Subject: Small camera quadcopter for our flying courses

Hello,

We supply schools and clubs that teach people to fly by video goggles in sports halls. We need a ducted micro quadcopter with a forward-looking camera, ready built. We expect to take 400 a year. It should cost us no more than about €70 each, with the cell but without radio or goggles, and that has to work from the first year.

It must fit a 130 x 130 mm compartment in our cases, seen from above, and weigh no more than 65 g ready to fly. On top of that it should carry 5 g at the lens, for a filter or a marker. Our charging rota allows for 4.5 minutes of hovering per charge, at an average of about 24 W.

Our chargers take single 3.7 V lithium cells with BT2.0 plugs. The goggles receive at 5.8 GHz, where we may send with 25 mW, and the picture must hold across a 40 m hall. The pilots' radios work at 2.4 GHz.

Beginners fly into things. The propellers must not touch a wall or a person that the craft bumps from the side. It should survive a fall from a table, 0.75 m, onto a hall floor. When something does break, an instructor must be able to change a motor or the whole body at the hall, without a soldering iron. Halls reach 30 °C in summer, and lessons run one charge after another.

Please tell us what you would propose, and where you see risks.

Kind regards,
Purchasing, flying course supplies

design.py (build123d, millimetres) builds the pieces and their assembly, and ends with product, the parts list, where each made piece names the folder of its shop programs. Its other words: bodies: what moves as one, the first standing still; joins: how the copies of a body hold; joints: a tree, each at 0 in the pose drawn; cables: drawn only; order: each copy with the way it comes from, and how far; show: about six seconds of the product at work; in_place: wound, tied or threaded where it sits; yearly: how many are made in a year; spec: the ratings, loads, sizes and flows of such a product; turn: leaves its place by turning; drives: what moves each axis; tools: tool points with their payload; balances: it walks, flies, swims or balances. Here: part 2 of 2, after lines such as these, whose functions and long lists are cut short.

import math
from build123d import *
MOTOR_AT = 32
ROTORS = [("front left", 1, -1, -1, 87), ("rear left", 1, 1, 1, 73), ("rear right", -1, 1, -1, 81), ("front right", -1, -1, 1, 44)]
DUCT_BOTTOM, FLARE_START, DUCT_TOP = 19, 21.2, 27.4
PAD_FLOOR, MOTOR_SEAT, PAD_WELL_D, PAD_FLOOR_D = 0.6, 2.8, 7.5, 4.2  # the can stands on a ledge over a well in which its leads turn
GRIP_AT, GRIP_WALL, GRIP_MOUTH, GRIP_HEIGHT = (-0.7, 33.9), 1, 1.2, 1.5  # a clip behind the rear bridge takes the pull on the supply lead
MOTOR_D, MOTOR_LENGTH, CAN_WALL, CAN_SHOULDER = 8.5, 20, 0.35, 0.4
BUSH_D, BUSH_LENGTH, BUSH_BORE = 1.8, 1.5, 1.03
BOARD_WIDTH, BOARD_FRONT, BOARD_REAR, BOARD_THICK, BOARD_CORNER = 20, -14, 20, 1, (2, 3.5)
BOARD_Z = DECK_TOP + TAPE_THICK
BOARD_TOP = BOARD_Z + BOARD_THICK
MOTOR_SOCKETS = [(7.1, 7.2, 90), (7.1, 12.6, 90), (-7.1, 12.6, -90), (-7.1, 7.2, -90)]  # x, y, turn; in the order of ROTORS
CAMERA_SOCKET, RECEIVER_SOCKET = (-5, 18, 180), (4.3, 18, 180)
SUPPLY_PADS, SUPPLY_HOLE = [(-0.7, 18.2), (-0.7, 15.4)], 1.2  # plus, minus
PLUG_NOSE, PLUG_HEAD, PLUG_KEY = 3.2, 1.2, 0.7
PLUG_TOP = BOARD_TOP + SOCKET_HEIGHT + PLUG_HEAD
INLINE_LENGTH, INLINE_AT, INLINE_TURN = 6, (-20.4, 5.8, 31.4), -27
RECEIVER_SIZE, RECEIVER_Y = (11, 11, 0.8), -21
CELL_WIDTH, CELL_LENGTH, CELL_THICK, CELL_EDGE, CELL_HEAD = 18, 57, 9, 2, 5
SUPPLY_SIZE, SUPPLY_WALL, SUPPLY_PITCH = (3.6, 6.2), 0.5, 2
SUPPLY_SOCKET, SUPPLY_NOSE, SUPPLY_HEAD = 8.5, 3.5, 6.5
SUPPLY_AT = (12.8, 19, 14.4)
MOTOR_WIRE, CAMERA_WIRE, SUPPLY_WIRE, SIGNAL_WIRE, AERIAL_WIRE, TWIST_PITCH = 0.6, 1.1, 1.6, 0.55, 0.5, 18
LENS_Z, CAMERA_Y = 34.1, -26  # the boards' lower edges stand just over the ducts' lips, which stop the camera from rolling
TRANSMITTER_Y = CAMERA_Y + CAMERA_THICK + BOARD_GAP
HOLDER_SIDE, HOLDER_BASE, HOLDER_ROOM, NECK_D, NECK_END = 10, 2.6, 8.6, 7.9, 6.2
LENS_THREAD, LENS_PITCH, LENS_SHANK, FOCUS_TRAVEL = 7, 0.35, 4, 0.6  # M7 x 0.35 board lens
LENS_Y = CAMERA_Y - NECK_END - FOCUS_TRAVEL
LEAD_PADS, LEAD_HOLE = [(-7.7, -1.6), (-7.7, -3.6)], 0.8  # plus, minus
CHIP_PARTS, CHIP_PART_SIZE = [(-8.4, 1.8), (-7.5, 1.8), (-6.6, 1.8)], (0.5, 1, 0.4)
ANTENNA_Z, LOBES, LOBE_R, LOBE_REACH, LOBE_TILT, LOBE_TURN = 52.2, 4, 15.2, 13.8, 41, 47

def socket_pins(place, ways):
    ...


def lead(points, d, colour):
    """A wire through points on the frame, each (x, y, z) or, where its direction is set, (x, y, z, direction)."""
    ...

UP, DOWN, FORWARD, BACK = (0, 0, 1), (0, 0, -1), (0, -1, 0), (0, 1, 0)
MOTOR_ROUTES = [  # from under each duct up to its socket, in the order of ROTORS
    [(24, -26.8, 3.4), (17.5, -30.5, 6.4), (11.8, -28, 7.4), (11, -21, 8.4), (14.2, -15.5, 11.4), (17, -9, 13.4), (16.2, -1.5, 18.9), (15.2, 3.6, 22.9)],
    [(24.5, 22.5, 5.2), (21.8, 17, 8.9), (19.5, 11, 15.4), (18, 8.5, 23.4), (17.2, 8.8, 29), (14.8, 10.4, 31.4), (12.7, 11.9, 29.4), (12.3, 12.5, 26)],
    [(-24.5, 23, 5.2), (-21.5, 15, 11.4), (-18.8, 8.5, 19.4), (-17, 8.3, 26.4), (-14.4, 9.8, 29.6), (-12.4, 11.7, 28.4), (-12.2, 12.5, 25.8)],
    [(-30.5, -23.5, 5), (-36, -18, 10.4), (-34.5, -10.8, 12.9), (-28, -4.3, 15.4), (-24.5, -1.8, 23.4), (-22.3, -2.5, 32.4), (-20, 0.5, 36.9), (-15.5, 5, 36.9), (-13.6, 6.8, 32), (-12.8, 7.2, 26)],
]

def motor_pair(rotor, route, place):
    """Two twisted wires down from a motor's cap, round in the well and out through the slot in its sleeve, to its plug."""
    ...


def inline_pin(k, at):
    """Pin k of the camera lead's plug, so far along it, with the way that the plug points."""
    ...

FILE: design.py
def camera_leads():
    pads = [(x, TRANSMITTER_Y, LENS_Z + up, (-0.9, -1, 0)) for x, up in LEAD_PADS]
    ends = [(*pin, PLUG_TOP, DOWN) for pin in socket_pins(CAMERA_SOCKET, 2)]
    return [
        lead([pads[0], (-11, -23.3, 32.8), (-21, -20.3, 32.4), (-29.5, -18.5, 32.4), (-32.2, -15, 32.4), (-31.3, -9.5, 32.4), (-28, -1.5, 31.9), inline_pin(0, 0)], CAMERA_WIRE, "red"),
        lead([pads[1], (-11.4, -23.4, 30.9), (-17, -22.2, 31.2), (-25, -22.5, 31.9), (-32.5, -21.5, 32.4), (-35.3, -15.7, 32.4), (-33.2, -6.5, 33.4), (-27.5, -2.7, 33.4), (-23.3, 1.3, 32.2), inline_pin(1, 0)], CAMERA_WIRE, "black"),
        lead([inline_pin(0, INLINE_LENGTH + PLUG_HEAD), (-14.8, 16.8, 32.2), (-10.5, 19.2, 33.2), (-5.9, 18.8, 32), ends[0]], CAMERA_WIRE, "red"),
        lead([inline_pin(1, INLINE_LENGTH + PLUG_HEAD), (-14.2, 15.4, 31.2), (-11.4, 17.2, 31.8), (-7.4, 17.8, 31.5), ends[1]], CAMERA_WIRE, "black"),
    ]


def supply_leads():
    """From the socket up through the clip behind the rear bridge and over the bridge to the board's pads, and from the plug under the band into the cell's wrap."""
    x, y, z = SUPPLY_AT
    mouth, side = y + SUPPLY_SOCKET, (CELL_WIDTH + SUPPLY_WIRE) / 2
    wires = []
    for (pad_x, pad_y), way, bend, colour in zip(SUPPLY_PADS, (1, -1), (6, 7), ("red", "black")):
        level, tucked, gripped = z + way * SUPPLY_PITCH / 2, z + way * SUPPLY_WIRE / 2 - 0.1, GRIP_AT[0] + way * SUPPLY_WIRE / 2
        wires.append(lead([(x, mouth, level, BACK), (x - 6.4, mouth + 6.6, level - 2.4, (-1, -0.1, -0.2)), (gripped, GRIP_AT[1], DUCT_TOP, UP),
                           (gripped, GRIP_AT[1] - bend, DUCT_TOP + bend, FORWARD), (pad_x, pad_y, BOARD_TOP, (0, -1, -2))], SUPPLY_WIRE, colour))
        wires.append(lead([(x, y - SUPPLY_HEAD, level, FORWARD), (side, 4.8, tucked, FORWARD), (side, -13, tucked, FORWARD), (CELL_WIDTH / 2, -16, tucked, (-0.5, -1, 0))], SUPPLY_WIRE, colour))
    return wires


def receiver_leads():
    top = BOARD_Z + RECEIVER_SIZE[2]
    wires = [lead([(2 + s, RECEIVER_Y + 4, top, (0, 1, 1.5)), (2.5 + s, -11, 25.8), (3.3 + s, 0, 26.1), (4 + s, 9, 28.1), (pin[0], pin[1] - 2.6, PLUG_TOP + 2.6, BACK), (*pin, PLUG_TOP, DOWN)], SIGNAL_WIRE, "black")
             for s, pin in zip((0.6, 0, -0.6), socket_pins(RECEIVER_SOCKET, 3))]
    aerial = lead([(4.8, RECEIVER_Y + 4, top, (0.4, 1, 1.5)), (7, -13, 24.8), (9.6, -7, 24.6), (10.4, 0, 24.6), (10.4, 6, 25.6), (11.3, 9.2, 25.8), (13.4, 10, 25.6)], AERIAL_WIRE, "white")
    return [*wires, aerial]


def motor_parts(k, names):
    """The copies of these parts in the motor of ROTORS[k]."""
    hand, n = (" CCW" if ROTORS[k][3] > 0 else ""), k // 2 + 1
    return [f"Motor {name}{hand}-{i}" for name in names for i in ((2 * n - 1, 2 * n) if name in ("bush", "brush") else (n,))]


STATOR, ARMATURE = ("can", "tube", "magnet", "bush", "cap", "brush"), ("shaft", "winding", "disc", "commutator", "washer")
PROPELLERS = ["White propeller CW-1", "Black propeller CCW-1", "Black propeller CW-1", "White propeller CCW-1"]
CANS, SHAFTS = ([motor_parts(k, [name])[0] for k in range(4)] for name in ("can", "shaft"))
# With plus on the red lead the one turns clockwise, seen from the shaft; with plus on the white lead the other turns anticlockwise
MOTORS = {"": "8520 coreless brushed motor CW (red and blue leads), 3.7 V 2.5 A, 50000 rpm, 1 mm shaft",
          " CCW": "8520 coreless brushed motor CCW (white and black leads), 3.7 V 2.5 A, 50000 rpm, 1 mm shaft"}
MOTOR_PIECES = {  # material, finish, grams
    "can": ("steel", "chrome", 1.45), "tube": ("brass", "brass", 0.3), "magnet": ("neodymium", "nickel", 2.3), "bush": ("sintered bronze", "bronze", 0.02),
    "cap": ("PA6", "white plastic", 0.1), "brush": ("phosphor bronze", "brass", 0.002), "shaft": ("stainless steel 420", "steel", 0.15), "winding": ("copper", "copper", 0.78),
    "disc": ("PBT-GF30", "black plastic", 0.04), "commutator": ("copper", "copper", 0.02), "washer": ("PTFE", "white plastic", 0.001)}
CAMERA = "all-in-one FPV camera module with 5.8 GHz 25 mW transmitter and lobed antenna, 120 degrees, 5 V 230 mA"  # 4.5 g in all
CAMERA_COPIES = ["Camera board-1", "Transmitter board-1", "Header-1", "Header-2", "Channel button-1", "Button knob-1", "Channel display-1", "Camera capacitor-1", "Camera inductor-1",
                 *[f"Chip part-{k + 1}" for k in range(len(CHIP_PARTS))], "Lens holder-1", "Lens-1", "Lens glass-1", "Antenna stem-1", "Stem sleeve-1", *[f"Antenna lobe-{k + 1}" for k in range(LOBES)]]
SOCKETS, PLUGS = ([*[f"Motor {half}-{k}" for k in (1, 2, 3, 4)], f"{half.capitalize()}-1", f"Receiver {half}-1"] for half in ("socket", "plug"))
TEAL = "#33918a plastic"
NAMES = [rotor[0] for rotor in ROTORS]


def spin(*turns):
    return {name: hand * 360 * n for (name, _, _, hand, _), n in zip(ROTORS, turns)}


product = {
    "name": "QX90 ducted micro quadcopter",
    "yearly": 400,
    "pieces": {
        "Frame": {"folder": "frame", "material": "PA12", "finish": TEAL},
        "Camera mount": {"folder": "camera_mount", "material": "ABS", "finish": TEAL},
        "White propeller CW": {"folder": "propeller_cw", "material": "PA6", "finish": "white plastic"},
        "Black propeller CW": {"folder": "propeller_cw", "material": "PA6", "finish": "black plastic"},
        "White propeller CCW": {"folder": "propeller_ccw", "material": "PA6", "finish": "white plastic"},
        "Black propeller CCW": {"folder": "propeller_ccw", "material": "PA6", "finish": "black plastic"},
        "Control board": {"folder": "control_board", "material": "FR4", "finish": "black plastic"},
        "Board tape": {"folder": "board_tape", "material": "foam", "finish": "black foam"},
        "Receiver tape": {"folder": "receiver_tape", "material": "foam", "finish": "black foam"},
        **{f"Motor {name}{hand}": {"bought": motor, "material": material, "finish": finish, "grams": grams}
           for hand, motor in MOTORS.items() for name, (material, finish, grams) in MOTOR_PIECES.items()},
        "Motor socket": {"bought": "Pico-EZmate 78171 socket, 2 ways, 1.2 mm, 3 A", "material": "PA6", "finish": "black plastic", "grams": 0.03},
        "Motor plug": {"bought": "Pico-EZmate 78172 plug, 2 ways, 1.2 mm, 3 A on AWG 28", "material": "PA6", "finish": "black plastic", "grams": 0.03},
        "Socket": {"bought": "PicoBlade 53047 socket, 2 ways, 1.25 mm, 1 A", "material": "PA6", "finish": "white plastic", "grams": 0.06},
        "Receiver socket": {"bought": "PicoBlade 53047 socket, 3 ways, 1.25 mm, 1 A", "material": "PA6", "finish": "white plastic", "grams": 0.08},
        "Inline socket": {"bought": "PicoBlade 51047 wire socket, 2 ways, 1.25 mm, 1 A", "material": "PA6", "finish": "#e8dfcf plastic", "grams": 0.08},
        "Plug": {"bought": "PicoBlade 51021 plug, 2 ways, 1.25 mm, 1 A", "material": "PA6", "finish": "white plastic", "grams": 0.05},
        "Receiver plug": {"bought": "PicoBlade 51021 plug, 3 ways, 1.25 mm, 1 A", "material": "PA6", "finish": "white plastic", "grams": 0.07},
        "Receiver": {"bought": "2.4 GHz receiver module, 8 channels, i-BUS, 5 V 30 mA", "material": "FR4", "finish": "black plastic", "grams": 0.8},
        "Cell": {"bought": "lithium polymer flight cell 3.7 V 600 mAh 25C, with lead", "finish": "#6b7370 plastic", "grams": 16},
        "Band": {"bought": "rubber band 20 x 1.5", "material": "rubber NR", "finish": "#2b4a48 rubber", "grams": 0.1},
        "Supply socket": {"bought": "BT2.0 socket, 2 ways, 9 A, 15 A peak", "material": "PA6", "finish": "#8f1a22 plastic", "grams": 0.3},
        "Supply plug": {"bought": "BT2.0 plug, 2 ways, 9 A, 15 A peak", "material": "PA6", "finish": "#8f1a22 plastic", "grams": 0.25},
        "Camera board": {"bought": CAMERA, "material": "FR4", "finish": "black plastic", "grams": 0.65},
        "Transmitter board": {"bought": CAMERA, "material": "FR4", "finish": "black plastic", "grams": 0.9},
        "Header": {"bought": CAMERA, "material": "brass", "finish": "black plastic", "grams": 0.06},
        "Channel button": {"bought": CAMERA, "finish": "steel", "grams": 0.05},
        "Button knob": {"bought": CAMERA, "finish": "black plastic", "grams": 0.003},
        "Channel display": {"bought": CAMERA, "material": "PC", "finish": "white plastic", "grams": 0.2},
        "Camera capacitor": {"bought": CAMERA, "finish": "#c98f2e plastic", "grams": 0.03},
        "Camera inductor": {"bought": CAMERA, "finish": "dark grey plastic", "grams": 0.02},
        "Chip part": {"bought": CAMERA, "finish": "tin", "grams": 0.001},
        "Lens holder": {"bought": CAMERA, "material": "PC", "finish": "black plastic", "grams": 0.25,
                        "threads": [{"male": False, "d": LENS_THREAD, "pitch": LENS_PITCH, "from": [0, 0, NECK_END], "to": [0, 0, HOLDER_BASE - 0.7]}]},
        "Lens": {"bought": CAMERA, "material": "PC", "finish": "black plastic", "grams": 0.6,
                 "threads": [{"male": True, "d": LENS_THREAD, "pitch": LENS_PITCH, "from": [0, 0, 0], "to": [0, 0, -LENS_SHANK]}]},
        "Lens glass": {"bought": CAMERA, "material": "glass", "finish": "#1c2026 glass", "grams": 0.05},
        "Antenna stem": {"bought": CAMERA, "material": "copper", "finish": "chrome", "grams": 0.5},
        "Stem sleeve": {"bought": CAMERA, "material": "PVC", "finish": "black plastic", "grams": 0.01},
        "Antenna lobe": {"bought": CAMERA, "material": "brass", "finish": "chrome", "grams": 0.27},
    },
    "bodies": {"frame": ["Frame-1"], **{f"{name} rotor": [PROPELLERS[k], *motor_parts(k, ARMATURE)] for k, name in enumerate(NAMES)}},
    "joins": [
        *[[can, "Frame-1", "press"] for can in CANS],  # the spring grip of a slit collar
        *[[can, "Frame-1", "snap"] for can in CANS],
        *[[prop, shaft, "press"] for prop, shaft in zip(PROPELLERS, SHAFTS)],
        ["Board tape-1", "Frame-1", "glue"], ["Control board-1", "Board tape-1", "glue"],  # the tape's own adhesive, which peels off
        ["Control board-1", "Frame-1", "snap"],
        ["Receiver tape-1", "Frame-1", "glue"], ["Receiver-1", "Receiver tape-1", "glue"],
        *[[socket_copy, "Control board-1", "solder"] for socket_copy in SOCKETS],
        # Plugs hold by their contacts and friction locks, and are pulled by hand
        *[[plug_copy, socket_copy, "press"] for plug_copy, socket_copy in zip(PLUGS, SOCKETS)],
        ["Plug-2", "Inline socket-1", "press"], ["Supply plug-1", "Supply socket-1", "press"],
        ["Band-1", "Frame-1", "tie"], ["Band-1", "Cell-1", "tie"],  # stretched under the cell and hooked over the pegs, with no knot
        ["Camera mount-1", "Frame-1", "glue"],  # a dab of hot melt, which lets go when the tongue is pushed out from below
        ["Lens holder-1", "Camera mount-1", "snap"],
    ],
    "joints": [{"name": name, "type": "hinge", "on": "frame", "moves": f"{name} rotor", "at": [sx * MOTOR_AT, sy * MOTOR_AT, MOTOR_SEAT + MOTOR_LENGTH - BUSH_LENGTH / 2], "axis": [0, 0, 1]} for name, sx, sy, _, _ in ROTORS],
    # 0.6 mN m per ampere; each rotor hovers at 22,000 rpm on 1.5 A, and lifts 25 gf at 30,000 rpm on 2.5 A
    "drives": [{"joint": name, "by": [CANS[k], SHAFTS[k]], "rated": 0.001, "peak": 0.0014, "speed": 180000} for k, name in enumerate(NAMES)],
    "tools": [{"on": "Lens holder-1", "at": [0, LENS_Y, LENS_Z], "payload_kg": 0.005}],
    "balances": True,
    # Supply: the cell, 3.7 V, through the BT2.0 connector to J1 of the control board; 6.5 A in hover, 12 A in bursts.
    # The cell is a bare pouch, as flight cells are: the fuses guard it against a short circuit, and the processor reads its voltage, blinks at 3.3 V and lands the craft at 3.0 V.
    # Rails: VBAT through F1, 15 A; VAUX through F2, 1.5 A; from VAUX come 3.3 V, 80 mA (U3), and 5 V, 260 mA (step-up U4).
    # Motors: 2.5 A each from VBAT (2.8 on a fresh cell), switched low side by Q1 to Q4, through the 3 A plugs J2 to J5 and a twisted pair of AWG 28 each.
    # All four have plus on pin 1; the two part numbers give the two ways of turning.
    # The processor reads each motor's current over a 10 milliohm shunt, R1 to R4; 1.5 times the usual current at that throttle for 0.3 s means a blocked motor.
    # Camera unit: 0.23 A at 5 V through J6 and the inline plug.
    # Receiver: 30 mA at 5 V and its i-BUS line through J7. Gyroscope: on the board, on I2C. There are no brakes, encoders or fans.
    # USB: data only, through J8 and its TVS array U5, for setting the controller up; the cell is unplugged and charged away from the craft.
    # Stop: the radio's arming switch, a lost signal, a crash that the gyroscope senses or a blocked motor turns Q1 to Q4 off; pulling the supply plug isolates the cell.
    "cables": [*[wire for rotor, route, place in zip(ROTORS, MOTOR_ROUTES, MOTOR_SOCKETS) for wire in motor_pair(rotor, route, place)], *camera_leads(), *supply_leads(), *receiver_leads()],
    "order": [
        {"put": ["Frame-1"]},
        *[{"put": motor_parts(k, STATOR + ARMATURE), "from": [0, 0, 1], "travel": 30} for k in range(4)],  # each lead and plug goes first, out through a window
        {"put": ["Board tape-1", "Receiver tape-1"], "from": [0, 0, 1], "travel": 15},
        {"put": ["Receiver-1"], "from": [0, 0, 1], "travel": 15},
        {"group": "controller", "steps": [{"put": ["Control board-1"]}, {"put": SOCKETS, "from": [0, 0, 1], "travel": 10}]},
        # The board's front edge goes under the lip, then its rear swings down onto the tape and past the catch
        {"put": ["@controller"], "turn": {"at": [0, BOARD_FRONT, BOARD_TOP], "axis": [1, 0, 0], "angle": 15}, "path": [[0, 1.2, 0.3], [0, 0, 15]]},
        {"put": PLUGS, "from": [0, 0, 1], "travel": 10},
        {"put": ["Camera mount-1"], "from": [0, 0, 1], "travel": 12},
        {"put": CAMERA_COPIES, "from": [0, 0, 1], "travel": 20},
        {"group": "camera connector", "steps": [{"put": ["Inline socket-1"]}, {"put": ["Plug-2"], "from": list(inline_pin(0, 0)[3]), "travel": 8}]},
        # Both inline connectors come in on their leads, the camera's plug and the supply socket with the control board, their other halves with camera and cell
        {"put": ["@camera connector"], "from": [-1, 0, 0], "travel": 50},
        {"put": PROPELLERS, "from": [0, 0, 1], "travel": 10},
        {"put": ["Cell-1"], "from": [0, 0, -1], "travel": 20},
        {"put": ["Band-1"], "in_place": "wound"},  # stretched and hooked on
        {"group": "supply connector", "steps": [{"put": ["Supply socket-1"]}, {"put": ["Supply plug-1"], "from": [0, -1, 0], "travel": 8}]},
        {"put": ["@supply connector"], "from": [0, 0, -1], "travel": 20},
    ],
    "show": [
        {"move": spin(1, 1, 1, 1), "seconds": 1.2},  # arm and spool up
        {"move": spin(4, 4, 4, 4), "seconds": 1.5, "steady": True},  # hover
        {"move": spin(6, 7, 7, 6), "seconds": 1.1, "steady": True},  # pitch forward
        {"move": spin(9, 10, 9, 8), "seconds": 1.1, "steady": True},  # roll
        {"move": spin(12, 12, 12, 10), "seconds": 1.1, "steady": True},  # yaw
    ],
    # Flying mass: an estimate, 41 g dry and the 16 g cell
    "spec": {"size": [117, 117, None], "grams": 57, "volts": 3.7, "watts": 24, "run_hours": 0.075},
}
